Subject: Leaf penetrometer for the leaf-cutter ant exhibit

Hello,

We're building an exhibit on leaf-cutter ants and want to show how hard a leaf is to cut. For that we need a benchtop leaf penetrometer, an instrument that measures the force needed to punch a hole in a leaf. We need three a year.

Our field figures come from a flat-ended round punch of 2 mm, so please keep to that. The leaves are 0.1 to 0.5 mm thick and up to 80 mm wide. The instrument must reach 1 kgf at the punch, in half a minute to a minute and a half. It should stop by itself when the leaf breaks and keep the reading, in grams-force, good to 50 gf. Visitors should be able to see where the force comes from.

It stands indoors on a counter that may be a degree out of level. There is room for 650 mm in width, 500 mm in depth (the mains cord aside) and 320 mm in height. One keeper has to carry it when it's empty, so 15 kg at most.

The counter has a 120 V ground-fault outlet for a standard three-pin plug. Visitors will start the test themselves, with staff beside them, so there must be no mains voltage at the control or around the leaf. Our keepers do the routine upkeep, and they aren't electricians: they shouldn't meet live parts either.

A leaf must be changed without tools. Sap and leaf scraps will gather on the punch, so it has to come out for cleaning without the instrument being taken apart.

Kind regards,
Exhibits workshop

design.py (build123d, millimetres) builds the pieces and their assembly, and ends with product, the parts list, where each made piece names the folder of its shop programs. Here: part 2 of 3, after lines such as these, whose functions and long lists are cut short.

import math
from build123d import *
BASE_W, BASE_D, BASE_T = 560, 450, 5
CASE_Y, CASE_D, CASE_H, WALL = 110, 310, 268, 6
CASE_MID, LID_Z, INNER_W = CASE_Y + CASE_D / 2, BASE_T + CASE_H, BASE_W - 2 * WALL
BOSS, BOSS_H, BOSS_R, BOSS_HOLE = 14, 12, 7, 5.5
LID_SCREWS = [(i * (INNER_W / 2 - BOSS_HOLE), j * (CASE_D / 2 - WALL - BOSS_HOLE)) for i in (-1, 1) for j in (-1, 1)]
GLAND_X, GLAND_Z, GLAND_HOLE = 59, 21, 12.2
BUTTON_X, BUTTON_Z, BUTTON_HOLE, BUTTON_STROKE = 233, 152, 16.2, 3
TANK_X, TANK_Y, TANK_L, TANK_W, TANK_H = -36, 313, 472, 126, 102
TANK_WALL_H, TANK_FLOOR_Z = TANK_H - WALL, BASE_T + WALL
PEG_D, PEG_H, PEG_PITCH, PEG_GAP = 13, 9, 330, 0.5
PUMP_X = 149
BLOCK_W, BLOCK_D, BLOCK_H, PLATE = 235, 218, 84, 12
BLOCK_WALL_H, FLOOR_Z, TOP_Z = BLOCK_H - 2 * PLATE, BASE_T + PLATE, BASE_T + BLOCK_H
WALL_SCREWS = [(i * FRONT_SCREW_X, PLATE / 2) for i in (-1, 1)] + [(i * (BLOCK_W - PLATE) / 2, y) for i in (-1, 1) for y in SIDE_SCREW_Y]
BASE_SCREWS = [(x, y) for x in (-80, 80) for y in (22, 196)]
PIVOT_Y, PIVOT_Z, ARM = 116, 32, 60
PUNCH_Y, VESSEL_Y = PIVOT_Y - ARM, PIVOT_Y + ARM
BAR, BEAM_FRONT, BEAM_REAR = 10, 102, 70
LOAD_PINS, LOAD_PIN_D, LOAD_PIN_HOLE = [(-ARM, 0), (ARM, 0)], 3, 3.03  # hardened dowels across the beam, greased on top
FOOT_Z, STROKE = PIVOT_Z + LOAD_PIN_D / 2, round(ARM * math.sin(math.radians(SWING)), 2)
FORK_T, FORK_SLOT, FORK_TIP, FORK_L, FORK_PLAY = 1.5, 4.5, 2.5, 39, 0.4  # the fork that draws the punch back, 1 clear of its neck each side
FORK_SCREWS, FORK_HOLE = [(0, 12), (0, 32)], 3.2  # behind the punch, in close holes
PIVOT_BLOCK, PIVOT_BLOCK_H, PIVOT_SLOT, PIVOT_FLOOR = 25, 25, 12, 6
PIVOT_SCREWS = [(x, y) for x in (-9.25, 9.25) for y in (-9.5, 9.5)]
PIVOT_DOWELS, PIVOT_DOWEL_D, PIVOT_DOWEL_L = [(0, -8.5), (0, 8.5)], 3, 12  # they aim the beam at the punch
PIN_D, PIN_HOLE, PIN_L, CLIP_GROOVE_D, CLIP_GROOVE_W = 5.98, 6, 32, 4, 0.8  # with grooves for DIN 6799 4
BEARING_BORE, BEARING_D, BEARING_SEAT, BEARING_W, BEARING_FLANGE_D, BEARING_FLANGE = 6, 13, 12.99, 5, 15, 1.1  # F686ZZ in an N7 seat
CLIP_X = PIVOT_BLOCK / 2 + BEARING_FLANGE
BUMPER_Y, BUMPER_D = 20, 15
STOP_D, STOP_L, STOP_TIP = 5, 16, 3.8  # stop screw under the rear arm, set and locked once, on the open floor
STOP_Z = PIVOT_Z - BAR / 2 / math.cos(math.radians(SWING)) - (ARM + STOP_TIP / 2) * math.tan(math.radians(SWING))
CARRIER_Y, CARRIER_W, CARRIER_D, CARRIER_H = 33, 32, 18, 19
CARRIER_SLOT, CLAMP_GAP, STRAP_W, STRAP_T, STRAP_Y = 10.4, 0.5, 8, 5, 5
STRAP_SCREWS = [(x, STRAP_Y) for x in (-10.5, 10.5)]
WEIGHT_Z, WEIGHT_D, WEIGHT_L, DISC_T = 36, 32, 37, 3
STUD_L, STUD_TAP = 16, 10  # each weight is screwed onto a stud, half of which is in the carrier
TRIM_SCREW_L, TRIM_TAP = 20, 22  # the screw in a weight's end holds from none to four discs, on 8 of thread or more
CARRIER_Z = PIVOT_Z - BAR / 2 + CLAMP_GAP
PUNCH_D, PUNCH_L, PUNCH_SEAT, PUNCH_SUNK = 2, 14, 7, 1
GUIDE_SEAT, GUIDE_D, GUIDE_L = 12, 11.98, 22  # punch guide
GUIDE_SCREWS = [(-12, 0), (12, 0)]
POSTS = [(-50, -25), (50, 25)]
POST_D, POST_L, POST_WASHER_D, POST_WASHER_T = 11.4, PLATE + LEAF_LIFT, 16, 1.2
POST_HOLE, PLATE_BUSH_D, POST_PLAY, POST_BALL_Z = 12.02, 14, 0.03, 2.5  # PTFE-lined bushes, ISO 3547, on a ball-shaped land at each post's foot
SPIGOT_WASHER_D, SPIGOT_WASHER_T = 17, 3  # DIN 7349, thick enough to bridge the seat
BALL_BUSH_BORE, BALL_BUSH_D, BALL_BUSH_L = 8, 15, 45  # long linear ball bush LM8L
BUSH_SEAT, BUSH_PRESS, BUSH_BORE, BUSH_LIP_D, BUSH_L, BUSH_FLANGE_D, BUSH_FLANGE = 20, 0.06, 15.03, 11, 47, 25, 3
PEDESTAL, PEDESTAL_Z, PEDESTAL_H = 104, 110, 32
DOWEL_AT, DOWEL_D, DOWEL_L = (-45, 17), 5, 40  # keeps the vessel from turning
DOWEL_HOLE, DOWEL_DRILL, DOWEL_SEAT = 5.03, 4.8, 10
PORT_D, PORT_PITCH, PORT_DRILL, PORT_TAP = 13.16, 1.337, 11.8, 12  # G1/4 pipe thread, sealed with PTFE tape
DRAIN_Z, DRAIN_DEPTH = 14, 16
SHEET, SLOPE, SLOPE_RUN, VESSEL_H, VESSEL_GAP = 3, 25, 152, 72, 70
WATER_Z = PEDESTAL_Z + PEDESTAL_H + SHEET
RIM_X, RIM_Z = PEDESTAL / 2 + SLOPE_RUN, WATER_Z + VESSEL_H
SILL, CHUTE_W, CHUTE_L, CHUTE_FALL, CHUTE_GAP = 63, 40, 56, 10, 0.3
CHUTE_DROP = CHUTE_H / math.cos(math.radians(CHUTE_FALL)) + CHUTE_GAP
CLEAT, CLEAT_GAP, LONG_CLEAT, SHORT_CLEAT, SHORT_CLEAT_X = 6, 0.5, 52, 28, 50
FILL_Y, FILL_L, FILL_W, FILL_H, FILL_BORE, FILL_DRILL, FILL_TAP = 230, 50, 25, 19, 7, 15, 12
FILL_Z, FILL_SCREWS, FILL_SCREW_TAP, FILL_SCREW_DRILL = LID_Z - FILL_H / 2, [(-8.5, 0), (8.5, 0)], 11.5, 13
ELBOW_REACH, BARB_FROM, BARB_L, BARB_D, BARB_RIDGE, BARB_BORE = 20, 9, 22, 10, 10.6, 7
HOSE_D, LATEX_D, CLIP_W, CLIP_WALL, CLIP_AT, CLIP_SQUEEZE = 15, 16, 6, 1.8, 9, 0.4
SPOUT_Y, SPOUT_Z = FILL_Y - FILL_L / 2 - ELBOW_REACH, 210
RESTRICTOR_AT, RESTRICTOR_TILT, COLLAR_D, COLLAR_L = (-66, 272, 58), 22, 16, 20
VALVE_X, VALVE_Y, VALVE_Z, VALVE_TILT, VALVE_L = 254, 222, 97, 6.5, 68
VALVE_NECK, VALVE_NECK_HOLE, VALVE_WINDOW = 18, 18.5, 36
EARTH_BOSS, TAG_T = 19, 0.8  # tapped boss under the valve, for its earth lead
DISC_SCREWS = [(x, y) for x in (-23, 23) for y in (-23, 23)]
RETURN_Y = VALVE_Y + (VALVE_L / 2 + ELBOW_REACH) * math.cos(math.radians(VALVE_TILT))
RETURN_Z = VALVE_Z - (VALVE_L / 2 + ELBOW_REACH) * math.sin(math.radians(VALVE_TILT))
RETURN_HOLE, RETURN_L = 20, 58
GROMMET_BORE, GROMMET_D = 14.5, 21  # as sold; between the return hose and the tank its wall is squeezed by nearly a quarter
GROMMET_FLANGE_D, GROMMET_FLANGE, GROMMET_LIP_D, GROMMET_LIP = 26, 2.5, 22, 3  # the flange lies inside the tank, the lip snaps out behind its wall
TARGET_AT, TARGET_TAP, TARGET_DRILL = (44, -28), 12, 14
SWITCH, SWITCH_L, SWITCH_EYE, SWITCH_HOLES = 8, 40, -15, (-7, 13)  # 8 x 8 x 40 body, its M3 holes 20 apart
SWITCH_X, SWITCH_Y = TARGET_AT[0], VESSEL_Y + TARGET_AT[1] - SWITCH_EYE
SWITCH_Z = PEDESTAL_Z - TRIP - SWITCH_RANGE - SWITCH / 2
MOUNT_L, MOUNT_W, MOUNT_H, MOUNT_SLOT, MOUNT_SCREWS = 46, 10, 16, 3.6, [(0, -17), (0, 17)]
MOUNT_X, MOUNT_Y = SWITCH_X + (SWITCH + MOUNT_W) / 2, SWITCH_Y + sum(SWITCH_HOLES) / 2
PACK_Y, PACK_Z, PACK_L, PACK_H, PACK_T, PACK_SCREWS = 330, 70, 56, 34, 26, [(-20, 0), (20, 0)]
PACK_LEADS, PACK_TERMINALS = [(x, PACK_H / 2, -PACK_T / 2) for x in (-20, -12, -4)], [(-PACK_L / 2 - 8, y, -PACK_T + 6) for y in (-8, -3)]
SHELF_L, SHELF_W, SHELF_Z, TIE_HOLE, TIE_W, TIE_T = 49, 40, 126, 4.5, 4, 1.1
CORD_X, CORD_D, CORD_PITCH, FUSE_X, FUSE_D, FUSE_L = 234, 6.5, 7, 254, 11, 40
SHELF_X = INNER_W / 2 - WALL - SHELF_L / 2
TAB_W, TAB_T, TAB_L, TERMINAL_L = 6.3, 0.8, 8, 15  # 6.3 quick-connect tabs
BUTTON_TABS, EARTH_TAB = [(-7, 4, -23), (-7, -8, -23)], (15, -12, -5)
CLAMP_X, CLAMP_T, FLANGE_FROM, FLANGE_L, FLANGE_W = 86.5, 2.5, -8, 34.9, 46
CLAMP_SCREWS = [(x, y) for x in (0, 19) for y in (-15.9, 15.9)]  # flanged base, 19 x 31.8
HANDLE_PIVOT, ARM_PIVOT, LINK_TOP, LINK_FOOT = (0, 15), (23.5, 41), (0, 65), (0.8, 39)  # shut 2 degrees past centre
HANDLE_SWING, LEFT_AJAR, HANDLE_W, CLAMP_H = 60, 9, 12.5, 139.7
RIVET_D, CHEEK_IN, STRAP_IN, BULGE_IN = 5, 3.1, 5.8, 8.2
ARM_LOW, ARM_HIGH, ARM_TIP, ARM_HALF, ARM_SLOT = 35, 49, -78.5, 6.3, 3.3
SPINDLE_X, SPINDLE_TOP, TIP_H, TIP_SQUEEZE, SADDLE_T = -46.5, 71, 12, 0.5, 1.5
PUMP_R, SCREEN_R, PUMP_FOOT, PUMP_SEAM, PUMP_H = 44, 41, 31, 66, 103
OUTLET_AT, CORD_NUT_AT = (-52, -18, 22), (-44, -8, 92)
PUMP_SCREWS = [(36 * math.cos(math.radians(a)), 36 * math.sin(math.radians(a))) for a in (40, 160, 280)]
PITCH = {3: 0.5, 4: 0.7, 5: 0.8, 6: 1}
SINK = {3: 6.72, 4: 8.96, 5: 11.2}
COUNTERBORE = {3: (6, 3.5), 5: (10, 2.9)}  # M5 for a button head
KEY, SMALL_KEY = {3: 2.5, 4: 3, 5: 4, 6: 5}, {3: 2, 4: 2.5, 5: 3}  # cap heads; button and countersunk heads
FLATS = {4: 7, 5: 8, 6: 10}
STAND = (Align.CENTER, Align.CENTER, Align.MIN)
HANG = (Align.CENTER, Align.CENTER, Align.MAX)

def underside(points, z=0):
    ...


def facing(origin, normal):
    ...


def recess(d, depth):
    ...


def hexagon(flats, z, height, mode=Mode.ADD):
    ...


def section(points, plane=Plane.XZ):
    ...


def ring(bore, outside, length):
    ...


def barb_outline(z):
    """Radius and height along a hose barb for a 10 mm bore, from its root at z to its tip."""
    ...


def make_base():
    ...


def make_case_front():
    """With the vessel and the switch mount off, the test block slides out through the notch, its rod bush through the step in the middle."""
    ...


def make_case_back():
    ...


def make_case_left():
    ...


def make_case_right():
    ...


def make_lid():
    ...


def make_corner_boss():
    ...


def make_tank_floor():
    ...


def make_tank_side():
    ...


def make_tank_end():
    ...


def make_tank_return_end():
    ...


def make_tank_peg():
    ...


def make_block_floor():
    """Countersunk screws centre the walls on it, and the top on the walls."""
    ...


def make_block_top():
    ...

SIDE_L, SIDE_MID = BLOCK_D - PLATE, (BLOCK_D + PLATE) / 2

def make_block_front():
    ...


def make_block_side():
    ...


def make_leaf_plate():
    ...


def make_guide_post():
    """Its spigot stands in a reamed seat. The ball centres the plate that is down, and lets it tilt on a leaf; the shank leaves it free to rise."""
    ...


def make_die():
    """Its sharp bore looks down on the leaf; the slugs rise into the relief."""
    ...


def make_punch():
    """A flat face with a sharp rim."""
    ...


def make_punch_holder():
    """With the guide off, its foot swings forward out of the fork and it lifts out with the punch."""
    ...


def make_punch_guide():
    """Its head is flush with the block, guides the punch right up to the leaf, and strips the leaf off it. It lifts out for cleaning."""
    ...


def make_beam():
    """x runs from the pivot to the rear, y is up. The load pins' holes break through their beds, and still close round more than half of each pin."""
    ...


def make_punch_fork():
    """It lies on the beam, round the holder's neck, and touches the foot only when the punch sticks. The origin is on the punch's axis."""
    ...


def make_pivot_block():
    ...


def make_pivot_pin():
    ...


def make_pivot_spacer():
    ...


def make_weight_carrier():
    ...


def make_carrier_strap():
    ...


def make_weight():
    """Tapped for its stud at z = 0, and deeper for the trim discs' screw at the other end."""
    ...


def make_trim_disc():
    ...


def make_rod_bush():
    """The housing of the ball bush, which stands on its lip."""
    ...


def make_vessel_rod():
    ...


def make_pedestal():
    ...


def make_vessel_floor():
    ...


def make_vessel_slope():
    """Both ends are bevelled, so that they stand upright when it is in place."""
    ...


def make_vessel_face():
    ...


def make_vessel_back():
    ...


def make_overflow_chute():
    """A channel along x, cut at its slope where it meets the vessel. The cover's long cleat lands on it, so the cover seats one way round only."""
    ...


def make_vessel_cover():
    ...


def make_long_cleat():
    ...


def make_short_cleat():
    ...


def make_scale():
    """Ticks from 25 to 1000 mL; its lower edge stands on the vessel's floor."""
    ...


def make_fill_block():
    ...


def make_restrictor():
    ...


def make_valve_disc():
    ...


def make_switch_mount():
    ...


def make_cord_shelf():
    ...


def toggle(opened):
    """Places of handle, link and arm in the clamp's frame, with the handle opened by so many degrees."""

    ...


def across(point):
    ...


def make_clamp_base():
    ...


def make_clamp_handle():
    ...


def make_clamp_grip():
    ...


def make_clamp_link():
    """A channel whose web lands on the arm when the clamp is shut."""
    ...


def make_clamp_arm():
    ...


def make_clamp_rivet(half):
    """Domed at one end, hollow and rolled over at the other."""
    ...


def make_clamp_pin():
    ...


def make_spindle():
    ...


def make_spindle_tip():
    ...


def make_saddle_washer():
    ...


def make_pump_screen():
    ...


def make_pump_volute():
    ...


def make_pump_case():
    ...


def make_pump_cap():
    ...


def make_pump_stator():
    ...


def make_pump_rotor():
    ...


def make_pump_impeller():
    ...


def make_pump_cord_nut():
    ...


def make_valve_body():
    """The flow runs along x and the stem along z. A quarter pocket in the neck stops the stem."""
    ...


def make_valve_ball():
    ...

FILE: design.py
def make_valve_lever():
    """The dipped grip keys into the hole at its tip."""
    with BuildPart() as lever:
        extrude(section([(-9, 29), (24, 29), (36, 38), (104, 38), (104, 40), (35.3, 40), (23.3, 31), (-9, 31)], Plane.YZ), amount=7, both=True)
        fillet(lever.edges().filter_by(Axis.Z).group_by(Axis.Y)[0], 6.5)
        with BuildSketch():
            Circle(4.05)
            Rectangle(6.1, 10, mode=Mode.INTERSECT)
        extrude(amount=32, mode=Mode.SUBTRACT)
        with Locations((0, 96, 40)):
            Hole(2.5)
    return lever.part


def make_valve_grip():
    with BuildPart() as grip:
        with Locations((0, 43, 39)):
            Box(17, 66, 6, align=(Align.CENTER, Align.MIN, Align.CENTER))
        fillet(grip.edges().filter_by(Axis.Z).group_by(Axis.Y)[-1], 7)
        fillet([e for e in grip.edges() if abs(e.center().Z - 39) > 2.9 and e.center().Y > 44], 2)
        add(make_valve_lever(), mode=Mode.SUBTRACT)
    return grip.part


def make_panel_nut(thread, flats, height):
    with BuildPart() as nut:
        hexagon(flats, 0, height)
        Hole(thread / 2)
    return nut.part


def make_elbow():
    """G1/4 thread down from z = 0, barb along x."""
    corner = facing((0, 0, ELBOW_REACH), (1, 0, 0))
    with BuildPart() as elbow:
        Cylinder(PORT_D / 2, 10, align=HANG)
        hexagon(15, 0, 5)
        Cylinder(6.5, ELBOW_REACH + 6.8, align=STAND)
        fillet(elbow.edges().sort_by(Axis.Z)[-1], 3)
        with Locations(corner):
            add(Solid.revolve(section([(0, 0), (6, 0), (6, BARB_FROM), *barb_outline(BARB_FROM), (0, BARB_FROM + BARB_L)]).face(), 360, Axis.Z))
            Cylinder(BARB_BORE / 2, BARB_FROM + BARB_L, align=STAND, mode=Mode.SUBTRACT)
        with Locations((0, 0, ELBOW_REACH + 4)):
            recess(8, ELBOW_REACH + 14)
    return elbow.part


def make_barb():
    with BuildPart() as barb:
        revolve(section([(0, -10), (PORT_D / 2, -10), (PORT_D / 2, 0), (6, 0), (6, BARB_FROM), *barb_outline(BARB_FROM), (0, BARB_FROM + BARB_L)]), Axis.Z)
        hexagon(15, 0, 5)
        Hole(BARB_BORE / 2)
    return barb.part


def make_hose(d, start, way_out, through, end, way_in):
    """Straight over the barb at each end, and free between them."""
    start, way_out, end, way_in = Vector(start), Vector(way_out), Vector(end), Vector(way_in)
    a, b = start + way_out * (BARB_L + 2), end - way_in * (BARB_L + 2)
    with BuildPart() as hose:
        with BuildLine() as path:
            Line(start, a)
            Spline(a, *through, b, tangents=(way_out, way_in))
            Line(b, end)
        with BuildSketch(Plane(start, z_dir=way_out)):
            Circle(d / 2)
            Circle(BARB_D / 2, mode=Mode.SUBTRACT)
        sweep(path=path.wire())
    return hose.part


def make_tank_grommet():
    """z = 0 is the inside of the tank's wall. The hose is pushed in from that side."""
    r, seat = GROMMET_BORE / 2, GROMMET_D / 2
    with BuildPart() as grommet:
        revolve(section([(r, 1 - GROMMET_FLANGE), (r + 1, -GROMMET_FLANGE), (GROMMET_FLANGE_D / 2, -GROMMET_FLANGE), (GROMMET_FLANGE_D / 2, 0), (seat, 0), (seat, WALL),
                         (GROMMET_LIP_D / 2, WALL), (seat - 1, WALL + GROMMET_LIP), (r, WALL + GROMMET_LIP)]), Axis.Z)
    return grommet.part


def make_hose_clip(d):
    """A nylon ring that closes with ratchet jaws, which point along y."""
    r = d / 2 + CLIP_WALL
    with BuildPart() as clip:
        with BuildSketch():
            Circle(r)
            Polygon((-r + 1, 3), (r - 3, 5), (3, r + 9), (-2, r + 11), (-r + 2, r + 4), align=None)
            Polygon((-4, r + 1), (1.5, r + 1), (-1.5, r + 7), align=None, mode=Mode.SUBTRACT)
            Circle(d / 2 - CLIP_SQUEEZE, mode=Mode.SUBTRACT)
        extrude(amount=CLIP_W / 2, both=True)
    return clip.part


# ---------------------------------------------------------------- bought: electrics


def make_button_frame():
    """z = 0 is the inside of the wall."""
    with BuildPart() as frame:
        Box(30, 33, 10, align=HANG)
        fillet(frame.edges().filter_by(Axis.Z), 2)
        Cylinder(8, 10, align=STAND)
        with BuildSketch():
            RectangleRounded(24, 25, 2)
            Circle(10.5, mode=Mode.SUBTRACT)
        extrude(amount=-0.6, mode=Mode.SUBTRACT)
        with Locations((-13, 15, 0), (13, 15, 0)):
            Box(4, 6, 10, align=HANG)
            recess(2.5, 1)
        with Locations(EARTH_TAB):
            Box(TAB_L, TAB_W, TAB_T, align=(Align.MIN, Align.CENTER, Align.CENTER))
        Hole(4.05)
        with Locations((0, 0, -4)):
            recess(10.4, 6)
    return frame.part


def make_button_contacts():
    with BuildPart() as block:
        with Locations((0, 0, -10)):
            Box(28, 28, 13, align=HANG)
        fillet(block.edges().filter_by(Axis.Z), 3)
        with Locations(*BUTTON_TABS):
            Box(TAB_W, TAB_T, TAB_L, align=HANG)
    return block.part


def make_button_plunger():
    with BuildPart() as plunger:
        revolve(section([(0, -7), (5, -7), (5, -4), (4, -4), (4, 20), (0, 20)]), Axis.Z)
    return plunger.part


def make_button_cap():
    with BuildPart() as cap:
        with Locations((0, 0, 10 + BUTTON_STROKE)):
            Cylinder(13, 11, align=STAND)
        fillet(cap.edges().sort_by(Axis.Z)[-1], 3)
        with Locations((0, 0, 20)):
            recess(8, 10)
    return cap.part


def make_limit_switch():
    """It lies along y and looks up; its two leads are moulded in at the rear end."""
    with BuildPart() as switch:
        Box(SWITCH, SWITCH_L, SWITCH)
        with Locations((0, SWITCH_EYE, SWITCH / 2)):
            recess(SWITCH - 1.5, 0.1)
        with Locations(*[facing((0, y, 0), (1, 0, 0)) for y in SWITCH_HOLES]):
            Hole(3 / 2)
    return switch.part


def make_relay_pack():
    """z = 0 is the inside of the wall. Three mains leads are potted in at the top; the two screw terminals at its end carry 24 V."""
    with BuildPart() as pack:
        Box(PACK_L, PACK_H, PACK_T, align=HANG)
        fillet(pack.edges().filter_by(Axis.Z), 2)
        with Locations((-PACK_L / 2, -5.5, -PACK_T + 1)):
            Box(8, 11, 10, align=(Align.MAX, Align.CENTER, Align.MIN))
        with Locations(*[facing(at, (-1, 0, 0)) for at in PACK_TERMINALS], *[facing(at, (0, 1, 0)) for at in PACK_LEADS]):
            recess(2.6, 5)
        with Locations(*PACK_SCREWS):
            recess(3, 8)
    return pack.part


def make_terminal():
    """A fully insulated receptacle: the tab enters at z = 0, the lead at the far end."""
    with BuildPart() as terminal:
        Box(TAB_W + 2.7, 4.4, TAB_L + 2, align=STAND)
        fillet(terminal.edges().filter_by(Axis.Z), 1)
        Cylinder(2.1, TERMINAL_L, align=STAND)
        Box(TAB_W + 0.2, TAB_T - 0.04, TAB_L + 0.5, align=STAND, mode=Mode.SUBTRACT)
        with Locations((0, 0, TERMINAL_L)):
            recess(2.6, 4)
    return terminal.part


def make_earth_tag():
    with BuildPart() as tag:
        with BuildSketch():
            Circle(4)
            Rectangle(3.6, 8, align=(Align.CENTER, Align.MIN))
        extrude(amount=TAG_T)
        with Locations(facing((0, 7, 1.8), (0, 1, 0))):
            Cylinder(1.8, 6, align=STAND)
            Cylinder(1, 6, align=STAND, mode=Mode.SUBTRACT)
        Hole(4.3 / 2)
    return tag.part


def make_fuse_holder():
    """Each lead ends in a screw terminal inside it."""
    r, half = FUSE_D / 2, FUSE_L / 2
    end = [(r, 3), (r - 0.5, 3), (r - 0.5, half - 5), (3, half), (0, half)]
    with BuildPart() as holder:
        revolve(section([(x, -z) for x, z in reversed(end)] + end), Axis.Z)
    return holder.part


def make_wire_nut():
    with BuildPart() as nut:
        revolve(section([(3.5, 0), (4.5, 0), (4.5, 5), (2.8, 18), (0, 18), (0, 8), (3.5, 4)]), Axis.Z)
    return nut.part


def make_cable_tie(span, d):
    """Round the shelf, whose top is at y = 0, and what lies on it: so wide, and of that diameter."""
    with BuildPart() as tie:
        with BuildSketch():
            for gap, mode in ((TIE_T, Mode.ADD), (0, Mode.SUBTRACT)):
                with BuildSketch(mode=mode) as loop:
                    with Locations((0, (d - WALL) / 2)):
                        Rectangle(span + 2 * gap, d + WALL + 2 * gap)
                    fillet(loop.vertices().group_by(Axis.Y)[-1], 0.49 * d + gap)
            with Locations((0, d)):
                Rectangle(6, 5, align=(Align.CENTER, Align.MIN))
        extrude(amount=TIE_W / 2, both=True)
    return tie.part


def make_gland():
    with BuildPart() as gland:
        Cylinder(6, 12, align=HANG)
        hexagon(15, 0, 3.5)
        revolve(section([(0, 3.5), (6, 3.5), (6, 5.5), (8.3, 5.5), (8.3, 16), (6, 22), (0, 22)]), Axis.Z)
        Hole(3.25)
    return gland.part


def make_plug():
    """NEMA 5-15, its pins along -x."""
    with BuildPart() as plug:
        Box(30, 26, 24, align=(Align.MIN, Align.CENTER, Align.MIN))
        fillet(plug.edges().filter_by(Axis.X), 6)
        with Locations(facing((30, 0, 12), (1, 0, 0))):
            Cone(9, 5, 20, align=STAND)
        with Locations((0, -6.35, 16), (0, 6.35, 16)):
            Box(16, 1.5, 6.35, align=(Align.MAX, Align.CENTER, Align.CENTER))
        with Locations(facing((0, 0, 4.1), (-1, 0, 0))):
            Cylinder(2.4, 20, align=STAND)
    return plug.part


# ---------------------------------------------------------------- bought: standard parts


def shank(size, length):
    tip = 0.12 * size
    return [(0, -length), (size / 2 - tip, -length), (size / 2, tip - length)]


def make_cap_screw(size, length):
    r = {3: 2.75, 4: 3.5, 5: 4.25}[size]
    with BuildPart() as screw:
        revolve(section([*shank(size, length), (size / 2, 0), (r, 0), (r, 0.9 * size), (r - 0.1 * size, size), (0, size)]), Axis.Z)
        hexagon(KEY[size], size, -0.55 * size, Mode.SUBTRACT)
    return screw.part


def make_countersunk_screw(size, length):
    r = SINK[size] / 2
    with BuildPart() as screw:
        revolve(section([*shank(size, length), (size / 2, size / 2 - r), (r, 0), (0, 0)]), Axis.Z)
        hexagon(SMALL_KEY[size], 0, -0.44 * size, Mode.SUBTRACT)
    return screw.part


def make_button_screw(size, length):
    r, height = 0.95 * size, 0.55 * size
    with BuildPart() as screw:
        revolve(section([*shank(size, length), (size / 2, 0), (r, 0), (r, 0.15 * height), (0.9 * r, 0.4 * height), (0.45 * r, height), (0, height)]), Axis.Z)
        hexagon(SMALL_KEY[size], height, -0.35 * size, Mode.SUBTRACT)
    return screw.part


def make_hex_bolt(size, length):
    with BuildPart() as bolt:
        revolve(section([*shank(size, length), (size / 2, 0), (0, 0)]), Axis.Z)
        hexagon(FLATS[size], 0, 4)
    return bolt.part


def make_set_screw(size, length):
    with BuildPart() as screw:
        revolve(section([*shank(size, length), (size / 2, 0), (0, 0)]), Axis.Z)
        hexagon(size / 2, 0, -0.6 * size, Mode.SUBTRACT)
    return screw.part


def make_nut(size, height):
    r = FLATS[size] / 2
    with BuildPart() as nut:
        hexagon(FLATS[size], 0, height)
        revolve(section([(size / 2, 0), (r, 0), (1.2 * r, 0.16 * r), (1.2 * r, height - 0.16 * r), (r, height), (size / 2, height)]), Axis.Z, mode=Mode.INTERSECT)
    return nut.part


def make_e_clip(bore, outside, thickness):
    with BuildPart() as clip:
        with BuildSketch():
            Circle(outside / 2)
            Circle(bore / 2, mode=Mode.SUBTRACT)
            Rectangle(0.85 * bore, outside, align=(Align.CENTER, Align.MAX), mode=Mode.SUBTRACT)
        extrude(amount=thickness)
    return clip.part


def make_dowel(d, length):
    with BuildPart() as dowel:
        Cylinder(d / 2, length, align=STAND)
        chamfer(dowel.edges().filter_by(GeomType.CIRCLE), 0.1 * d)
    return dowel.part


def make_bearing_outer():
    r, lip = BEARING_D / 2, BEARING_W - BEARING_FLANGE
    with BuildPart() as outer:
        revolve(section([(5.5, 0), (r, 0), (r, lip), (BEARING_FLANGE_D / 2, lip), (BEARING_FLANGE_D / 2, BEARING_W), (5.5, BEARING_W),
                         (5.5, BEARING_W - 0.3), (4.15, BEARING_W - 0.3), (4.15, 0.3), (5.5, 0.3)]), Axis.Z)
    return outer.part


def make_bumper():
    with BuildPart() as bumper:
        Cone(0.42 * BUMPER_D, BUMPER_D / 2, PIVOT_Z - BAR / 2 - FLOOR_Z, align=HANG)
    return bumper.part


if __name__ == "__main__":
    UPRIGHT, SIDEWAYS, FLIP = Plane.XZ.location, Plane.YZ.location, Rot(180, 0, 0)
    LEFT, RIGHT, DOWN = Vector(-1, 0, 0), Vector(1, 0, 0), Vector(0, 0, -1)

    def place(origin, x, z):
        return Plane(origin, x_dir=x, z_dir=z).location

    def point(location, *xyz):
        return (location * Pos(*xyz)).position

    clamps = [Pos(CLAMP_X, PUNCH_Y, TOP_Z), Pos(-CLAMP_X, PUNCH_Y, TOP_Z) * Rot(0, 0, 180)]
    handles, links, arms = ([clamp * moved[k] for clamp, moved in zip(clamps, (toggle(0), toggle(LEFT_AJAR)))] for k in range(3))
    spindles = [arm * Pos(SPINDLE_X, 0, 0) for arm in arms]
    beam = Pos(-BAR / 2, PIVOT_Y, PIVOT_Z) * SIDEWAYS
    pivot_sides = [facing((0, PIVOT_Y, PIVOT_Z), (i, 0, 0)) for i in (-1, 1)]
    weight_sides = [facing((i * CARRIER_W / 2, CARRIER_Y, WEIGHT_Z), (i, 0, 0)) for i in (-1, 1)]
    pump = Pos(PUMP_X, TANK_Y, TANK_FLOOR_Z)
    valve = Pos(VALVE_X, VALVE_Y, VALVE_Z) * Rot(-VALVE_TILT, 0, 0) * SIDEWAYS
    disc = Pos(INNER_W / 2 - WALL, VALVE_Y, VALVE_Z) * SIDEWAYS
    button = Pos(BUTTON_X, CASE_Y + WALL, BUTTON_Z) * UPRIGHT
    switch, pack = Pos(SWITCH_X, SWITCH_Y, SWITCH_Z), Pos(INNER_W / 2, PACK_Y, PACK_Z) * SIDEWAYS
    restrictor = Pos(RESTRICTOR_AT) * Rot(0, 90 + RESTRICTOR_TILT, 0)
    downstream = point(restrictor, 0, 0, 1) - restrictor.position
    elbows = [place((0, FILL_Y - FILL_L / 2, FILL_Z), DOWN, (0, -1, 0)), place((0, FILL_Y + FILL_L / 2, FILL_Z), LEFT, (0, 1, 0)),
              *[valve * place((i * VALVE_L / 2, 0, 0), (0, rise, -1), (i, 0, 0)) for i, rise in ((-1, 0.25), (1, 0))]]
    spout, feed, drain_in, drain_out = (point(elbow, BARB_FROM, 0, ELBOW_REACH) for elbow in elbows)
    uphill = point(elbows[2], 1, 0, 0) - elbows[2].position
    drain = Vector(PEDESTAL / 2 + BARB_FROM, VESSEL_Y, PEDESTAL_Z + DRAIN_Z)
    outlet, upper_barb, lower_barb = point(pump, *OUTLET_AT), point(restrictor, 0, 0, -COLLAR_L / 2), point(restrictor, 0, 0, COLLAR_L / 2)
    fill_loop = [(-82, 280, 263), (-128, 286, 260), (-165, 290, 250), (-197, 294, 229), (-220, 296, 201), (-228, 295, 175), (-221, 291, 147), (-198, 284, 121), (-163, 277, 99), (-128, 273, 83)]

    def clip_on(root, way, jaws):
        """A clip's place on the barb that starts at root, with its jaws turned that way."""
        return place(root + way * CLIP_AT, Vector(jaws).cross(way), way)

    # Both cords end in one bundle behind the button, tied down on the shelf
    shelf_top = SHELF_Z + WALL
    TIE, GLAND = Vector(CORD_X, VALVE_Y, shelf_top + CORD_D / 2), Vector(GLAND_X, CASE_Y + CASE_D, GLAND_Z)
    mains_end, pump_end = TIE + (CORD_PITCH / 2, -12, 0), TIE + (-CORD_PITCH / 2, -12, 0)
    fuse = facing((FUSE_X, VALVE_Y, shelf_top + FUSE_D / 2), (0, 1, 0))
    earth_stud = valve * Pos(0, 0, -EARTH_BOSS) * Rot(0, 180, 0)
    tabs = [*[button * Pos(tab) * FLIP for tab in BUTTON_TABS], button * place(EARTH_TAB, (0, 1, 0), RIGHT)]
    button_in, button_out, button_earth = (point(tab, 0, 0, TERMINAL_L - 3) for tab in tabs)
    neutral_nut, earth_nut, live_nut = facing((259, 186, 158), (0, 1, -0.15)), facing((263, 172, 124), (0, 1, 0.1)), facing((218, 186, 139), (0, -1, -0.1))
    plug = Pos(140, 466, 0)

    corner_boss, tank_side, tank_peg, block_side = make_corner_boss(), make_tank_side(), make_tank_peg(), make_block_side()
    guide_post, weight, trim_disc = make_guide_post(), make_weight(), make_trim_disc()
    vessel_slope, long_cleat, short_cleat = make_vessel_slope(), make_long_cleat(), make_short_cleat()
    clamp_base, clamp_handle, clamp_grip, clamp_link, clamp_arm = make_clamp_base(), make_clamp_handle(), make_clamp_grip(), make_clamp_link(), make_clamp_arm()
    long_rivet, short_rivet, clamp_pin = make_clamp_rivet(STRAP_IN + CLAMP_T), make_clamp_rivet(CHEEK_IN + CLAMP_T), make_clamp_pin()
    spindle, spindle_tip, saddle, nut_m6, nut_m4 = make_spindle(), make_spindle_tip(), make_saddle_washer(), make_nut(6, 5.2), make_nut(4, 3.2)
    elbow, hose_clip, latex_clip, wire_nut = make_elbow(), make_hose_clip(HOSE_D), make_hose_clip(LATEX_D), make_wire_nut()
    bearing_outer, bearing_inner, e_clip, pump_bearing, washer = make_bearing_outer(), ring(BEARING_BORE, 8.2, BEARING_W), make_e_clip(CLIP_GROOVE_D, 9, 0.7), ring(5, 10, 10), ring(5.3, 10, 1)
    base_screw, wall_screw, lid_screw = make_button_screw(5, 16), make_countersunk_screw(4, 30), make_countersunk_screw(4, 16)
    pivot_screw, fill_screw, strap_screw = make_cap_screw(3, 16), make_countersunk_screw(3, 16), make_countersunk_screw(3, 25)
    fork_screw, guide_screw, pack_screw, mount_screw = make_button_screw(3, 8), make_countersunk_screw(3, 12), make_button_screw(3, 12), make_cap_screw(3, 20)
    clamp_screw, weight_screw, switch_screw, pump_screw = make_cap_screw(5, 14), make_cap_screw(5, TRIM_SCREW_L), make_cap_screw(3, 16), make_cap_screw(4, 25)
    post_bolt, disc_screw, terminal = make_hex_bolt(6, 12), make_button_screw(4, 18), make_terminal()
    plate_bush, post_washer, switch_washer = ring(POST_HOLE, PLATE_BUSH_D, PLATE), ring(6.4, POST_WASHER_D, POST_WASHER_T), ring(3.2, 7, 0.5)
    pivot_spacer, pivot_dowel, load_pin, weight_stud = make_pivot_spacer(), make_dowel(PIVOT_DOWEL_D, PIVOT_DOWEL_L), make_dowel(LOAD_PIN_D, BAR), make_set_screw(5, STUD_L)
    spigot_washer = ring(6.4, SPIGOT_WASHER_D, SPIGOT_WASHER_T)
    post_feet, post_tops = [Pos(0, PUNCH_Y) * at for at in underside(POSTS, TOP_Z - PLATE)], [Pos(x, PUNCH_Y + y, TOP_Z + POST_L) for x, y in POSTS]
    switch_seats = [facing((MOUNT_X + MOUNT_W / 2, SWITCH_Y + y, SWITCH_Z), RIGHT) for y in SWITCH_HOLES]
    face_y, cleat_z = VESSEL_GAP / 2 + SHEET, RIM_Z - CLEAT / 2
    cleat_x, cleat_y = RIM_X + CLEAT_GAP + CLEAT / 2, face_y + CLEAT_GAP + CLEAT / 2

    assembly = Compound(children=[
        Location() * make_base(),  # Base-1
        Pos(0, CASE_Y + WALL, BASE_T) * UPRIGHT * make_case_front(),  # Case front-1
        Pos(0, CASE_Y + CASE_D, BASE_T) * UPRIGHT * make_case_back(),  # Case back-1
        Pos(-BASE_W / 2, CASE_MID, BASE_T) * SIDEWAYS * make_case_left(),  # Case left-1
        Pos(INNER_W / 2, CASE_MID, BASE_T) * SIDEWAYS * make_case_right(),  # Case right-1
        *[Pos(x, CASE_MID + y, LID_Z - BOSS_H) * Rot(0, 0, a) * Pos(-BOSS_HOLE, -BOSS_HOLE) * corner_boss for (x, y), a in zip(LID_SCREWS, (0, 270, 90, 180))],  # Corner boss
        Pos(0, CASE_MID, LID_Z) * make_lid(),  # Lid-1
        *[Pos(x, CASE_MID + y, LID_Z + WALL) * lid_screw for x, y in LID_SCREWS],  # Lid screw
        Pos(TANK_X, TANK_Y, BASE_T) * make_tank_floor(),  # Tank floor-1
        *[Pos(TANK_X, TANK_Y + y, TANK_FLOOR_Z) * UPRIGHT * tank_side for y in (WALL - TANK_W / 2, TANK_W / 2)],  # Tank side
        Pos(TANK_X - TANK_L / 2, TANK_Y, TANK_FLOOR_Z) * SIDEWAYS * make_tank_end(),  # Tank end-1
        Pos(TANK_X + TANK_L / 2 - WALL, TANK_Y, TANK_FLOOR_Z) * SIDEWAYS * make_tank_return_end(),  # Tank return end-1
        Pos(TANK_X + TANK_L / 2 - WALL, RETURN_Y, RETURN_Z) * SIDEWAYS * make_tank_grommet(),  # Tank grommet-1
        *[Pos(TANK_X + i * PEG_PITCH / 2, TANK_Y + j * ((TANK_W + PEG_D) / 2 + PEG_GAP), BASE_T) * tank_peg for i in (-1, 1) for j in (-1, 1)],  # Tank peg
        Pos(0, 0, BASE_T) * make_block_floor(),  # Block floor-1
        Pos(0, PLATE, BASE_T + BLOCK_H / 2) * UPRIGHT * make_block_front(),  # Block front-1

        *[Pos(x, SIDE_MID, BASE_T + BLOCK_H / 2) * SIDEWAYS * block_side for x in (-BLOCK_W / 2, BLOCK_W / 2 - PLATE)],  # Block side
        Pos(0, 0, TOP_Z - PLATE) * make_block_top(),  # Block top-1
        *[at * base_screw for at in underside(BASE_SCREWS, COUNTERBORE[5][1])],  # Base screw
        *[at * wall_screw for at in underside(WALL_SCREWS, BASE_T)],  # Floor screw
        *[Pos(x, y, TOP_Z) * wall_screw for x, y in WALL_SCREWS],  # Top screw
        Pos(0, PIVOT_Y, FLOOR_Z) * make_pivot_block(),  # Pivot block-1
        *[Pos(0, PIVOT_Y) * at * pivot_screw for at in underside(PIVOT_SCREWS, BASE_T + COUNTERBORE[3][1])],  # Pivot block screw
        *[Pos(x, PIVOT_Y + y, FLOOR_Z + PIVOT_FLOOR - PIVOT_DOWEL_L) * pivot_dowel for x, y in PIVOT_DOWELS],  # Pivot dowel
        *[side * Pos(0, 0, CLIP_X - BEARING_W) * bearing_outer for side in pivot_sides],  # Bearing outer ring
        *[side * Pos(0, 0, CLIP_X - BEARING_W) * bearing_inner for side in pivot_sides],  # Bearing inner ring
        pivot_sides[1] * make_pivot_pin(),  # Pivot pin-1
        *[place((i * CLIP_X, PIVOT_Y, PIVOT_Z), (0, i, 0), (i, 0, 0)) * e_clip for i in (-1, 1)],  # Pivot clip
        *[side * Pos(0, 0, BAR / 2) * pivot_spacer for side in pivot_sides],  # Pivot spacer
        beam * make_beam(),  # Beam-1
        *[beam * Pos(at) * load_pin for at in LOAD_PINS],  # Load pin
        Pos(0, PIVOT_Y, PIVOT_Z + PIN_D / 2 + 8) * make_set_screw(4, 8),  # Beam set screw-1
        Pos(0, PUNCH_Y, PIVOT_Z + BAR / 2) * make_punch_fork(),  # Punch fork-1
        *[Pos(x, PUNCH_Y + y, PIVOT_Z + BAR / 2 + FORK_T) * fork_screw for x, y in FORK_SCREWS],  # Fork screw
        Pos(0, BUMPER_Y, FLOOR_Z) * FLIP * make_bumper(),  # Bumper-1
        Pos(0, VESSEL_Y, STOP_Z - STOP_L) * FLIP * make_set_screw(STOP_D, STOP_L),  # Stop screw-1
        Pos(0, VESSEL_Y, FLOOR_Z) * make_nut(STOP_D, 2.5),  # Stop nut-1
        Pos(0, CARRIER_Y, CARRIER_Z) * make_weight_carrier(),  # Weight carrier-1
        Pos(0, CARRIER_Y, CARRIER_Z - CLAMP_GAP - STRAP_T) * make_carrier_strap(),  # Carrier strap-1
        *[Pos(x, CARRIER_Y + y, CARRIER_Z + CARRIER_H) * strap_screw for x, y in STRAP_SCREWS],  # Strap screw
        *[side * Pos(0, 0, STUD_L / 2) * weight_stud for side in weight_sides],  # Weight stud
        *[side * weight for side in weight_sides],  # Weight
        *[side * Pos(0, 0, WEIGHT_L + k * DISC_T) * trim_disc for k in range(2) for side in weight_sides],  # Trim disc
        *[side * Pos(0, 0, WEIGHT_L + 2 * DISC_T) * weight_screw for side in weight_sides],  # Weight screw
        Pos(0, PUNCH_Y, TOP_Z - GUIDE_L) * make_punch_guide(),  # Punch guide-1
        *[Pos(x, PUNCH_Y + y, TOP_Z) * guide_screw for x, y in GUIDE_SCREWS],  # Guide screw
        Pos(0, PUNCH_Y, FOOT_Z) * make_punch_holder(),  # Punch holder-1
        Pos(0, PUNCH_Y, TOP_Z - PUNCH_SUNK - PUNCH_L) * make_punch(),  # Punch-1
        Pos(0, PUNCH_Y, TOP_Z) * make_leaf_plate(),  # Leaf plate-1
        Pos(0, PUNCH_Y, TOP_Z) * make_die(),  # Die-1
        *[Pos(x, PUNCH_Y + y, TOP_Z) * guide_post for x, y in POSTS],  # Guide post
        *[Pos(x, PUNCH_Y + y, TOP_Z) * plate_bush for x, y in POSTS],  # Plate bush
        *[at * spigot_washer for at in post_feet],  # Spigot washer
        *[at * post_washer for at in post_tops],  # Post washer
        *[at * Pos(0, 0, t) * post_bolt for ends, t in ((post_feet, SPIGOT_WASHER_T), (post_tops, POST_WASHER_T)) for at in ends],  # Post bolt
        *[at * clamp_base for at in clamps],  # Clamp base
        *[at * clamp_handle for at in handles],  # Clamp handle
        *[at * clamp_grip for at in handles],  # Clamp grip
        *[at * clamp_link for at in links],  # Clamp link
        *[at * clamp_arm for at in arms],  # Clamp arm
        *[at * across(HANDLE_PIVOT) * long_rivet for at in clamps],  # Clamp handle rivet
        *[at * across(LINK_TOP) * long_rivet for at in handles],  # Clamp link rivet
        *[at * across(ARM_PIVOT) * short_rivet for at in clamps],  # Clamp arm rivet
        *[at * across(LINK_FOOT) * clamp_pin for at in arms],  # Clamp pin
        *[at * Pos(0, 0, PLATE - TIP_SQUEEZE) * spindle for at in spindles],  # Spindle
        *[at * Pos(0, 0, PLATE - TIP_SQUEEZE) * spindle_tip for at in spindles],  # Spindle tip
        *[at * side * saddle for side in (Pos(0, 0, ARM_LOW) * FLIP, Pos(0, 0, ARM_HIGH)) for at in spindles],  # Saddle washer
        *[at * side * Pos(0, 0, SADDLE_T) * nut_m6 for side in (Pos(0, 0, ARM_LOW) * FLIP, Pos(0, 0, ARM_HIGH)) for at in spindles],  # Spindle nut
        *[at * Pos(x, y, CLAMP_T) * washer for at in clamps for x, y in CLAMP_SCREWS],  # Clamp washer
        *[at * Pos(x, y, CLAMP_T + 1) * clamp_screw for at in clamps for x, y in CLAMP_SCREWS],  # Clamp screw
        Pos(0, VESSEL_Y, TOP_Z + BUSH_FLANGE - BUSH_L) * make_rod_bush(),  # Rod bush-1
        Pos(0, VESSEL_Y, TOP_Z + BUSH_FLANGE - BALL_BUSH_L) * ring(BALL_BUSH_BORE, BALL_BUSH_D, BALL_BUSH_L),  # Ball bush-1
        Pos(0, VESSEL_Y, FOOT_Z) * make_vessel_rod(),  # Vessel rod-1
        Pos(0, VESSEL_Y, PEDESTAL_Z) * make_pedestal(),  # Pedestal-1
        Pos(DOWEL_AT) * Pos(0, VESSEL_Y, PEDESTAL_Z + DOWEL_SEAT - DOWEL_L) * make_dowel(DOWEL_D, DOWEL_L),  # Guide dowel-1
        Pos(0, VESSEL_Y, WATER_Z - SHEET) * make_vessel_floor(),  # Vessel floor-1
        *[Pos(0, VESSEL_Y, WATER_Z) * Rot(0, 0, a) * Pos(PEDESTAL / 2, 0) * Rot(0, -SLOPE, 0) * vessel_slope for a in (180, 0)],  # Vessel slope
        Pos(0, VESSEL_Y + SHEET - face_y, WATER_Z) * UPRIGHT * make_vessel_face(),  # Vessel face-1
        Pos(0, VESSEL_Y + face_y, WATER_Z) * UPRIGHT * make_vessel_back(),  # Vessel back-1
        Pos(0, VESSEL_Y + face_y, RIM_Z - CHUTE_DROP) * Rot(0, 0, 90) * Rot(0, CHUTE_FALL, 0) * make_overflow_chute(),  # Overflow chute-1
        Pos(0, VESSEL_Y - face_y, WATER_Z) * UPRIGHT * make_scale(),  # Scale-1
        Pos(0, VESSEL_Y, RIM_Z) * make_vessel_cover(),  # Vessel cover-1
        *[Pos(x, VESSEL_Y + y, cleat_z) * Rot(0, 0, a) * long_cleat for x, y, a in ((0, -cleat_y, 0), (-cleat_x, 0, 90), (cleat_x, 0, 90))],  # Long cleat
        *[Pos(i * SHORT_CLEAT_X, VESSEL_Y + cleat_y, cleat_z) * short_cleat for i in (-1, 1)],  # Short cleat
        facing(drain + LEFT * BARB_FROM, RIGHT) * make_barb(),  # Drain barb-1
        Pos(TARGET_AT) * Pos(0, VESSEL_Y, PEDESTAL_Z) * FLIP * make_countersunk_screw(5, 10),  # Target screw-1
        Pos(MOUNT_X, MOUNT_Y, TOP_Z) * make_switch_mount(),  # Switch mount-1
        *[Pos(MOUNT_X + x, MOUNT_Y + y, TOP_Z + MOUNT_H - COUNTERBORE[3][1]) * mount_screw for x, y in MOUNT_SCREWS],  # Mount screw
        switch * make_limit_switch(),  # Limit switch-1
        *[at * switch_washer for at in switch_seats],  # Switch washer
        *[at * Pos(0, 0, 0.5) * switch_screw for at in switch_seats],  # Switch screw
        pump * make_pump_screen(),  # Pump screen-1
        pump * make_pump_volute(),  # Pump volute-1
        pump * make_pump_case(),  # Pump case-1
        pump * make_pump_cap(),  # Pump cap-1
        pump * make_pump_stator(),  # Pump stator-1
        pump * make_pump_rotor(),  # Pump rotor-1
        pump * make_pump_impeller(),  # Pump impeller-1
        *[pump * Pos(0, 0, z) * pump_bearing for z in (38, 84)],  # Pump bearing
        pump * Pos(0, 0, 33) * ring(4.5, 12.6, 5),  # Pump seal-1
        *[pump * Pos(x, y, PUMP_H - 21) * pump_screw for x, y in PUMP_SCREWS],  # Pump screw
        pump * facing(CORD_NUT_AT, LEFT) * make_pump_cord_nut(),  # Pump cord nut-1
        Location() * make_hose(HOSE_D, outlet, LEFT, [(25, 285, 34)], lower_barb, -downstream),  # Pump hose-1
        restrictor * make_restrictor(),  # Restrictor-1
        Location() * make_hose(HOSE_D, feed, LEFT, fill_loop, upper_barb, downstream),  # Fill hose-1
        Pos(0, FILL_Y, FILL_Z) * make_fill_block(),  # Fill block-1
        *[Pos(x, FILL_Y + y, LID_Z + WALL) * fill_screw for x, y in FILL_SCREWS],  # Fill block screw
        *[at * elbow for at in elbows],  # Elbow
        facing(spout, DOWN) * ring(BARB_D, HOSE_D, spout.Z - SPOUT_Z),  # Spout-1
        Location() * make_hose(LATEX_D, drain, RIGHT, [(120, 174, 125.5), (170, 171, 120)], drain_in, -uphill),  # Drain hose-1
        facing(drain_out, LEFT) * ring(BARB_D, HOSE_D, RETURN_L),  # Return hose-1
        clip_on(spout, DOWN, (0.6, -0.8, 0)) * hose_clip,  # Hose clip-1
        clip_on(feed, LEFT, (0, -0.3, -1)) * hose_clip,  # Hose clip-2
        clip_on(upper_barb, -downstream, (0.4, 0, 1)) * hose_clip,  # Hose clip-3
        clip_on(lower_barb, downstream, (0.4, -0.2, 1)) * hose_clip,  # Hose clip-4
        clip_on(outlet, LEFT, (0, 1, 0)) * hose_clip,  # Hose clip-5
        clip_on(drain_out, LEFT, (0, 0, -1)) * hose_clip,  # Hose clip-6
        *[clip_on(root, way, (0, 1, 0.3)) * latex_clip for root, way in ((drain, RIGHT), (drain_in, uphill))],  # Drain clip
        disc * make_valve_disc(),  # Valve disc-1
        *[disc * Pos(x, y, 2 * WALL) * disc_screw for x, y in DISC_SCREWS],  # Disc screw
        *[disc * at * nut_m4 for at in underside(DISC_SCREWS)],  # Disc nut
        valve * make_valve_body(),  # Valve body-1
        valve * make_valve_ball(),  # Valve ball-1
        earth_stud * make_earth_tag(),  # Earth tag-1
        earth_stud * Pos(0, 0, TAG_T) * make_cap_screw(4, 6),  # Earth screw-1
        disc * Pos(0, 0, WALL) * make_panel_nut(VALVE_NECK, 22, 4),  # Valve panel nut-1
        valve * make_valve_lever(),  # Valve lever-1
        valve * make_valve_grip(),  # Valve grip-1
        valve * Pos(0, 0, 31) * nut_m6,  # Lever nut-1
        button * make_button_frame(),  # Button frame-1
        button * make_button_contacts(),  # Button contacts-1
        button * make_button_plunger(),  # Button plunger-1
        button * Pos(0, 0, WALL) * make_panel_nut(16, 19, 3),  # Button nut-1
        button * make_button_cap(),  # Button cap-1
        facing(GLAND, (0, 1, 0)) * make_gland(),  # Cord gland-1
        facing(GLAND - (0, WALL, 0), (0, -1, 0)) * make_panel_nut(12, 15, 4),  # Gland nut-1
        *[at * terminal for at in tabs],  # Terminal
        fuse * make_fuse_holder(),  # Fuse holder-1
        neutral_nut * wire_nut,  # Neutral wire nut-1
        earth_nut * wire_nut,  # Earth wire nut-1
        live_nut * wire_nut,  # Live wire nut-1
        Pos(SHELF_X, VALVE_Y, SHELF_Z) * make_cord_shelf(),  # Cord shelf-1
        Pos(CORD_X, VALVE_Y, shelf_top) * UPRIGHT * make_cable_tie(CORD_PITCH + CORD_D, CORD_D),  # Cable tie-1
        Pos(FUSE_X, VALVE_Y, shelf_top) * UPRIGHT * make_cable_tie(FUSE_D, FUSE_D),  # Fuse tie-1
        pack * make_relay_pack(),  # Relay pack-1
        *[pack * Pos(x, y, WALL) * pack_screw for x, y in PACK_SCREWS],  # Pack screw
        plug * make_plug(),  # Plug-1
    ])

    def made(name, material, finish):
        return {name: {"folder": name.lower().replace(" ", "_"), "material": material, "finish": finish}}

    def bought(name, what, material=None, finish=None, grams=None, **more):
        given = {"bought": what, "material": material, "finish": finish, "grams": grams, **more}
        return {name: {key: value for key, value in given.items() if value is not None}}

    def thread(male, d, pitch, start, end):
        return {"male": male, "d": d, "pitch": pitch, "from": start, "to": end}

    def copies(name, *numbers):
        return [f"{name}-{n}" for n in numbers]

    def put(names, way=None, travel=None, **more):
        names = [names] if isinstance(names, str) else names
        return {"put": names, **({"from": list(way), "travel": travel} if way else {}), **more}

    def cable(d, finish, *stations):
        """A station is a point, or a point and the way that the cable runs there."""
        points = [Vector(p[0] if len(tuple(p)) == 2 else p) for p in stations]
        ways = [Vector(p[1]) if len(tuple(p)) == 2 else points[min(k + 1, len(points) - 1)] - points[max(k - 1, 0)] for k, p in enumerate(stations)]
        return {"d": d, "finish": finish, "through": [["frame", list(p), list(w.normalized())] for p, w in zip(points, ways)]}

    def on_axis(location, *xyz):
        return point(location, *xyz), point(location, 0, 0, 1) - location.position

    def into(nut, x, y):
        return on_axis(nut, x, y, -8), on_axis(nut, x, y, 4)

    def to_pack(k):
        return [(point(pack, *PACK_LEADS[k]) + (0, 0, z), BELOW) for z in (14, -4)]

    def to_switch(x, z):
        return [(point(switch, x, SWITCH_L / 2 + y, z), FRONT) for y in (5, 0)]

    UP, BELOW, FRONT, BACK, WEST, EAST = (0, 0, 1), (0, 0, -1), (0, -1, 0), (0, 1, 0), (-1, 0, 0), (1, 0, 0)
    ACRYLIC, ALUMINIUM, STAINLESS, ACETAL = "acrylic", "aluminium 6061-T6", "stainless steel 303", "acetal (POM)"
    CLAMP = "toggle clamp, upright handle, flanged base, 227 kg"
    SPINDLE = "clamp spindle M6 with neoprene tip"
    PUMP = "submersible centrifugal pump 120 V 70 W, shaded-pole motor with thermal cut-out"
    VALVE, LEVER = "ball valve G1/4 with PTFE seats, panel mount", "ball valve lever with vinyl grip"
    BUTTON = "momentary push button switch 250 V 10 A, 16 mm"
    BEARING, VINYL = "flanged ball bearing F686ZZ 6x13x5", "clear vinyl hose 10 x 15"
    BLACK, ZINC, A2 = "blackened steel", "zinc steel", "stainless steel 304"
    CLAMP_PARTS = ["Clamp base", "Clamp handle", "Clamp grip", "Clamp link", "Clamp arm", "Clamp handle rivet", "Clamp link rivet", "Clamp arm rivet", "Clamp pin"]
    PUMP_PARTS = [*[f"Pump {part}-1" for part in ("screen", "volute", "case", "cap", "stator", "rotor", "impeller", "seal", "cord nut")], *copies("Pump bearing", 1, 2), *copies("Pump screw", 1, 2, 3)]
    FACES = ["Vessel face-1", "Vessel back-1"]
    SIDES = [("right", 1, 0, (0, 1, 0)), ("left", 2, LEFT_AJAR, (0, -1, 0))]
    OPEN = {f"{side} handle": HANDLE_SWING - ajar for side, _, ajar, _ in SIDES}
    SHUT = {f"{side} handle": -ajar for side, _, ajar, _ in SIDES}
    port = thread(True, PORT_D, PORT_PITCH, [0, 0, 0], [0, 0, -10])

    def pin_at(location, xz):
        return list(point(location, xz[0], 0, xz[1]))

    def clamp_steps(k):
        up = point(arms[k - 1], 0, 0, 1) - arms[k - 1].position
        return [put([f"{part}-{k}" for part in CLAMP_PARTS]), put(f"Saddle washer-{k}", -up, 10), put(f"Saddle washer-{k + 2}", up, 10),
                {"group": f"spindle {k}", "steps": [put([f"Spindle-{k}", f"Spindle tip-{k}"]), put(f"Spindle nut-{k}", up, 45)]},
                put(f"@spindle {k}", -up, 45), put(f"Spindle nut-{k + 2}", up, 25)]

    product = {
        "name": "Leaf penetrometer",
        "yearly": 3,
        "pieces": {
            **{k: v for name in ("Base", "Case front", "Case back", "Case left", "Case right", "Corner boss", "Lid", "Tank floor", "Tank side", "Tank end", "Tank return end", "Tank peg",
                                 "Vessel floor", "Vessel slope", "Vessel face", "Vessel back", "Overflow chute", "Vessel cover", "Long cleat", "Short cleat", "Valve disc", "Cord shelf") for k, v in made(name, ACRYLIC, "clear").items()},
            **{k: v for name in ("Block floor", "Block front", "Block side", "Block top", "Leaf plate", "Pedestal") for k, v in made(name, "PC", "clear").items()},
            "Scale": {"folder": "scale", "material": ACRYLIC, "finish": "black plastic", "inside": "white plastic"},  # two-layer engraving sheet
            **{k: v for name in ("Pivot block", "Beam", "Weight carrier", "Carrier strap") for k, v in made(name, ALUMINIUM, "aluminium").items()},
            **{k: v for name in ("Pivot pin", "Pivot spacer", "Trim disc", "Punch holder", "Guide post") for k, v in made(name, STAINLESS, "stainless steel").items()},
            **{k: v for name in ("Punch", "Die", "Vessel rod") for k, v in made(name, "stainless steel 420", "stainless steel").items()},
            **made("Punch fork", A2, "stainless steel"),
            **made("Weight", "brass C360", "brass"),
            **made("Rod bush", "brass C360", "brass"),
            **{k: v for name in ("Punch guide", "Fill block", "Restrictor", "Switch mount") for k, v in made(name, ACETAL, "white plastic").items()},
            **bought("Lid screw", "ISO10642 M4x16", A2, BLACK),
            **bought("Base screw", "ISO7380 M5x16", A2, BLACK),
            **bought("Floor screw", "ISO10642 M4x30", A2, BLACK),
            **bought("Top screw", "ISO10642 M4x30", A2, BLACK),
            **bought("Pivot block screw", "ISO4762 M3x16", finish="stainless steel"),
            **bought("Strap screw", "ISO10642 M3x25", finish="stainless steel"),
            **bought("Fork screw", "ISO7380 M3x8", finish="stainless steel"),
            **bought("Guide screw", "ISO10642 M3x12", A2, BLACK),
            **bought("Target screw", "ISO10642 M5x10", finish=ZINC),
            **bought("Pack screw", "ISO7380 M3x12", finish="stainless steel"),
            **bought("Fill block screw", "ISO10642 M3x16", A2, BLACK),
            **bought("Weight screw", "ISO4762 M5x20", finish=BLACK),
            **bought("Weight stud", "ISO4026 M5x16", finish="stainless steel"),
            **bought("Clamp screw", "ISO4762 M5x14", finish=BLACK),
            **bought("Mount screw", "ISO4762 M3x20", finish="stainless steel"),
            **bought("Switch screw", "ISO4762 M3x16", finish="stainless steel"),
            **bought("Switch washer", "ISO7089 M3", finish="stainless steel"),
            **bought("Disc screw", "ISO7380 M4x18", finish="stainless steel"),
            **bought("Post bolt", "ISO4017 M6x12", finish="stainless steel"),
            **bought("Post washer", "plain washer 6.4 x 16 x 1.2", A2, "stainless steel"),
            **bought("Spigot washer", "heavy washer 6.4 x 17 x 3, DIN 7349", A2, "stainless steel"),
            **bought("Beam set screw", "ISO4026 M4x8", finish="stainless steel"),
            **bought("Stop screw", "ISO4026 M5x16", finish="stainless steel"),
            **bought("Stop nut", "ISO4035 M5", finish="stainless steel"),
            **bought("Disc nut", "ISO4032 M4", finish="stainless steel"),
            **bought("Spindle nut", "ISO4032 M6", finish=ZINC),
            **bought("Lever nut", "ISO4032 M6", finish=ZINC),
            **bought("Clamp washer", "ISO7089 M5", finish=ZINC),
            **bought("Pivot clip", "DIN6799 4", finish="stainless steel"),
            **bought("Plate bush", "PTFE-lined wrapped bush 12x14x12", "PTFE", "stainless steel", 3.5),  # its steel backing is not drawn
            **bought("Ball bush", "linear ball bearing LM8L 8x15x45, stainless, without seals, oiled", "stainless steel 420", "stainless steel", 30),  # its balls are not drawn
            **bought("Earth screw", "ISO4762 M4x6", finish="stainless steel"),
            **bought("Earth tag", "ring terminal M4, with locking teeth", "brass C260", "nickel", 0.6),
            **bought("Terminal", "insulated quick-connect terminal 6.3", "PA6 V0", "red plastic", 1),  # a brass receptacle in its sleeve
            **bought("Guide dowel", "ISO2338 5x40", finish="stainless steel"),
            **bought("Pivot dowel", "ISO2338 3x12", finish="stainless steel"),
            **bought("Load pin", "hardened dowel pin 3 x 10, ISO 8734", "stainless steel 420", "stainless steel"),
            **bought("Bumper", "FOOT 15x10", finish="black rubber"),
            **bought("Bearing outer ring", BEARING, "stainless steel 420", "stainless steel", 2),
            **bought("Bearing inner ring", BEARING, "stainless steel 420", "stainless steel", 1),
            **{k: v for part in CLAMP_PARTS if part != "Clamp grip" for k, v in bought(part, CLAMP, "steel DC01", ZINC).items()},
            **bought("Clamp grip", CLAMP, "PVC", "#143a78 plastic"),
            **bought("Spindle", SPINDLE, "bolt steel 23MnB4", ZINC, threads=[thread(True, 6, 1, [0, 0, TIP_H], [0, 0, SPINDLE_TOP - PLATE])]),  # M6 for the maker's inch thread
            **bought("Spindle tip", SPINDLE, "rubber CR", "black rubber"),
            **bought("Saddle washer", "flanged spindle washer M6", "steel DC01", ZINC),
            **bought("Limit switch", "inductive proximity switch 8 x 8 x 40, 24 V DC two-wire, normally closed, range 3 mm, IP67", "PBT-GF30 V0", "black plastic", 12,
                     threads=[thread(False, 3, PITCH[3], [SWITCH / 2, y, 0], [-SWITCH / 2, y, 0]) for y in SWITCH_HOLES]),
            **bought("Relay pack", "potted relay power pack 120 V 2 W, contact 10 A, isolated 24 V DC class 2 control loop", "PC V0", "black plastic", 70,
                     threads=[thread(False, 3, PITCH[3], [x, y, 0], [x, y, -8]) for x, y in PACK_SCREWS]),
            **bought("Pump screen", PUMP, "PP", "black plastic", 30),
            **bought("Pump volute", PUMP, "PP", "black plastic", 50),
            **bought("Pump case", PUMP, "aluminium A380", "#8c8a86 paint", 330),
            **bought("Pump cap", PUMP, "aluminium A380", "#8c8a86 paint", 270),
            **bought("Pump stator", PUMP, "electrical steel M400-50A", "dark grey paint", 560),
            **bought("Pump rotor", PUMP, "stainless steel 420", "stainless steel", 85),
            **bought("Pump impeller", PUMP, "PA6", "white plastic", 5),
            **bought("Pump bearing", PUMP, "sintered bronze", "bronze", 4),
            **bought("Pump seal", PUMP, "rubber NBR", "black rubber", 1),
            **bought("Pump screw", PUMP, "stainless steel 304", "stainless steel", 3),
            **bought("Pump cord nut", PUMP, "brass C360", "brass", 15),
            **bought("Valve body", VALVE, "brass CW617N", "nickel", threads=[thread(True, VALVE_NECK, 1, [0, 0, 18], [0, 0, 26]), thread(False, 4, PITCH[4], [0, 0, -EARTH_BOSS], [0, 0, 7 - EARTH_BOSS]),
                     *[thread(False, PORT_D, PORT_PITCH, [i * VALVE_L / 2, 0, 0], [i * (VALVE_L / 2 - PORT_TAP), 0, 0]) for i in (-1, 1)]]),
            **bought("Valve ball", VALVE, "brass CW617N", "chrome", threads=[thread(True, 6, 1, [0, 0, 31], [0, 0, 38])]),
            **bought("Valve panel nut", "panel nut M18x1", "brass C360", "nickel", threads=[thread(False, VALVE_NECK, 1, [0, 0, 0], [0, 0, 4])]),
            **bought("Valve lever", LEVER, "stainless steel 304", "stainless steel"),
            **bought("Valve grip", LEVER, "PVC", "#f0be0a plastic"),
            **bought("Elbow", "hose elbow G1/4 x 10", "PA6", "#2e2018 plastic", threads=[port]),
            **bought("Drain barb", "hose barb G1/4 x 10", "PA6", "white plastic", threads=[port]),
            **{k: v for name in ("Pump hose", "Fill hose", "Spout") for k, v in bought(name, VINYL, "TPE", "clear", tube=HOSE_D).items()},
            **bought("Drain hose", "amber latex hose 10 x 16", "rubber NR", "#d9a548 plastic", tube=LATEX_D),
            **bought("Return hose", "EPDM hose 10 x 15", "rubber EPDM", "black rubber", tube=HOSE_D),
            **bought("Tank grommet", "top-hat sealing grommet for a 15 hose, hole 20, wall 6", "rubber EPDM", "black rubber"),
            **bought("Hose clip", "nylon ratchet hose clip 15", "PA6", "white plastic"),
            **bought("Drain clip", "nylon ratchet hose clip 16", "PA6", "white plastic"),
            **bought("Button frame", BUTTON, "zinc", ZINC, 35, threads=[thread(True, 16, 1, [0, 0, 0], [0, 0, 10])]),
            **bought("Button contacts", BUTTON, "PBT-GF30 V0", "grey plastic", 15),
            **bought("Button plunger", BUTTON, ACETAL, "black plastic", 2, threads=[thread(True, 8, 1, [0, 0, 13], [0, 0, 20])]),
            **bought("Button nut", "panel nut M16x1", "brass C360", "nickel", threads=[thread(False, 16, 1, [0, 0, 0], [0, 0, 3])]),
            **bought("Button cap", "mushroom cap 26, screw-on", "PA6", "black plastic", threads=[thread(False, 8, 1, [0, 0, 13], [0, 0, 20])]),
            **bought("Cord gland", "cable gland M12x1.5, long thread", "PA6", "white plastic", threads=[thread(True, 12, 1.5, [0, 0, 0], [0, 0, -12])]),
            **bought("Gland nut", "lock nut M12x1.5", "PA6", "white plastic", threads=[thread(False, 12, 1.5, [0, 0, 0], [0, 0, 4])]),
            **bought("Fuse holder", "in-line fuse holder with 5 x 20 fuse, 2 A 250 V", "PA6 V0", "black plastic", 8),
            **bought("Neutral wire nut", "twist-on wire connector 300 V", "PP V0", "red plastic", 1),
            **{k: v for name in ("Earth wire nut", "Live wire nut") for k, v in bought(name, "twist-on wire connector 600 V", "PP V0", "yellow plastic", 1).items()},
            **{k: v for name in ("Cable tie", "Fuse tie") for k, v in bought(name, "cable tie 100 x 4", "PA6", "white plastic", 0.5).items()},
            **bought("Plug", "mains plug NEMA 5-15, 125 V 15 A", "PVC", "black plastic", 35),
        },
        "bodies": {
            "frame": ["Base-1"],
            "beam": ["Beam-1", "Beam set screw-1", "Pivot pin-1", "Punch fork-1", "Weight carrier-1", "Carrier strap-1", *copies("Trim disc", 1, 2, 3, 4),
                     *[c for name in ("Bearing inner ring", "Pivot clip", "Pivot spacer", "Load pin", "Fork screw", "Strap screw", "Weight stud", "Weight", "Weight screw") for c in copies(name, 1, 2)]],
            "vessel": ["Pedestal-1", "Vessel rod-1", "Guide dowel-1", "Vessel floor-1", "Scale-1", "Vessel cover-1", "Drain barb-1", "Drain clip-1", *copies("Long cleat", 1, 2, 3),
                       "Target screw-1", "Vessel face-1", "Vessel back-1", "Overflow chute-1", *[c for name in ("Vessel slope", "Short cleat") for c in copies(name, 1, 2)]],
            "punch": ["Punch holder-1", "Punch-1"],
            "leaf plate": ["Leaf plate-1", "Die-1", *copies("Plate bush", 1, 2)],
            **{f"{side} handle": [f"Clamp handle-{k}", f"Clamp grip-{k}", f"Clamp link rivet-{k}"] for side, k, _, _ in SIDES},
            **{f"{side} link": [f"Clamp link-{k}"] for side, k, _, _ in SIDES},
            **{f"{side} arm": [f"Clamp arm-{k}", f"Clamp pin-{k}", f"Spindle-{k}", f"Spindle tip-{k}", *copies("Saddle washer", k, k + 2), *copies("Spindle nut", k, k + 2)] for side, k, _, _ in SIDES},
            "drain lever": ["Valve ball-1", "Valve lever-1", "Valve grip-1", "Lever nut-1"],
            "button": ["Button plunger-1", "Button cap-1"],
            "pump rotor": ["Pump rotor-1", "Pump impeller-1"],
        },
        "joins": [
            *[[f"Case {wall}-1", "Base-1", "glue"] for wall in ("front", "back", "left", "right")],
            *[[f"Case {a}-1", f"Case {b}-1", "glue"] for a in ("front", "back") for b in ("left", "right")],
            *[[f"Corner boss-{k + 1}", f"Case {wall}-1", "glue"] for k, corner in enumerate((a, b) for a in ("left", "right") for b in ("front", "back")) for wall in corner],
            *[[peg, "Base-1", "glue"] for peg in copies("Tank peg", 1, 2, 3, 4)],
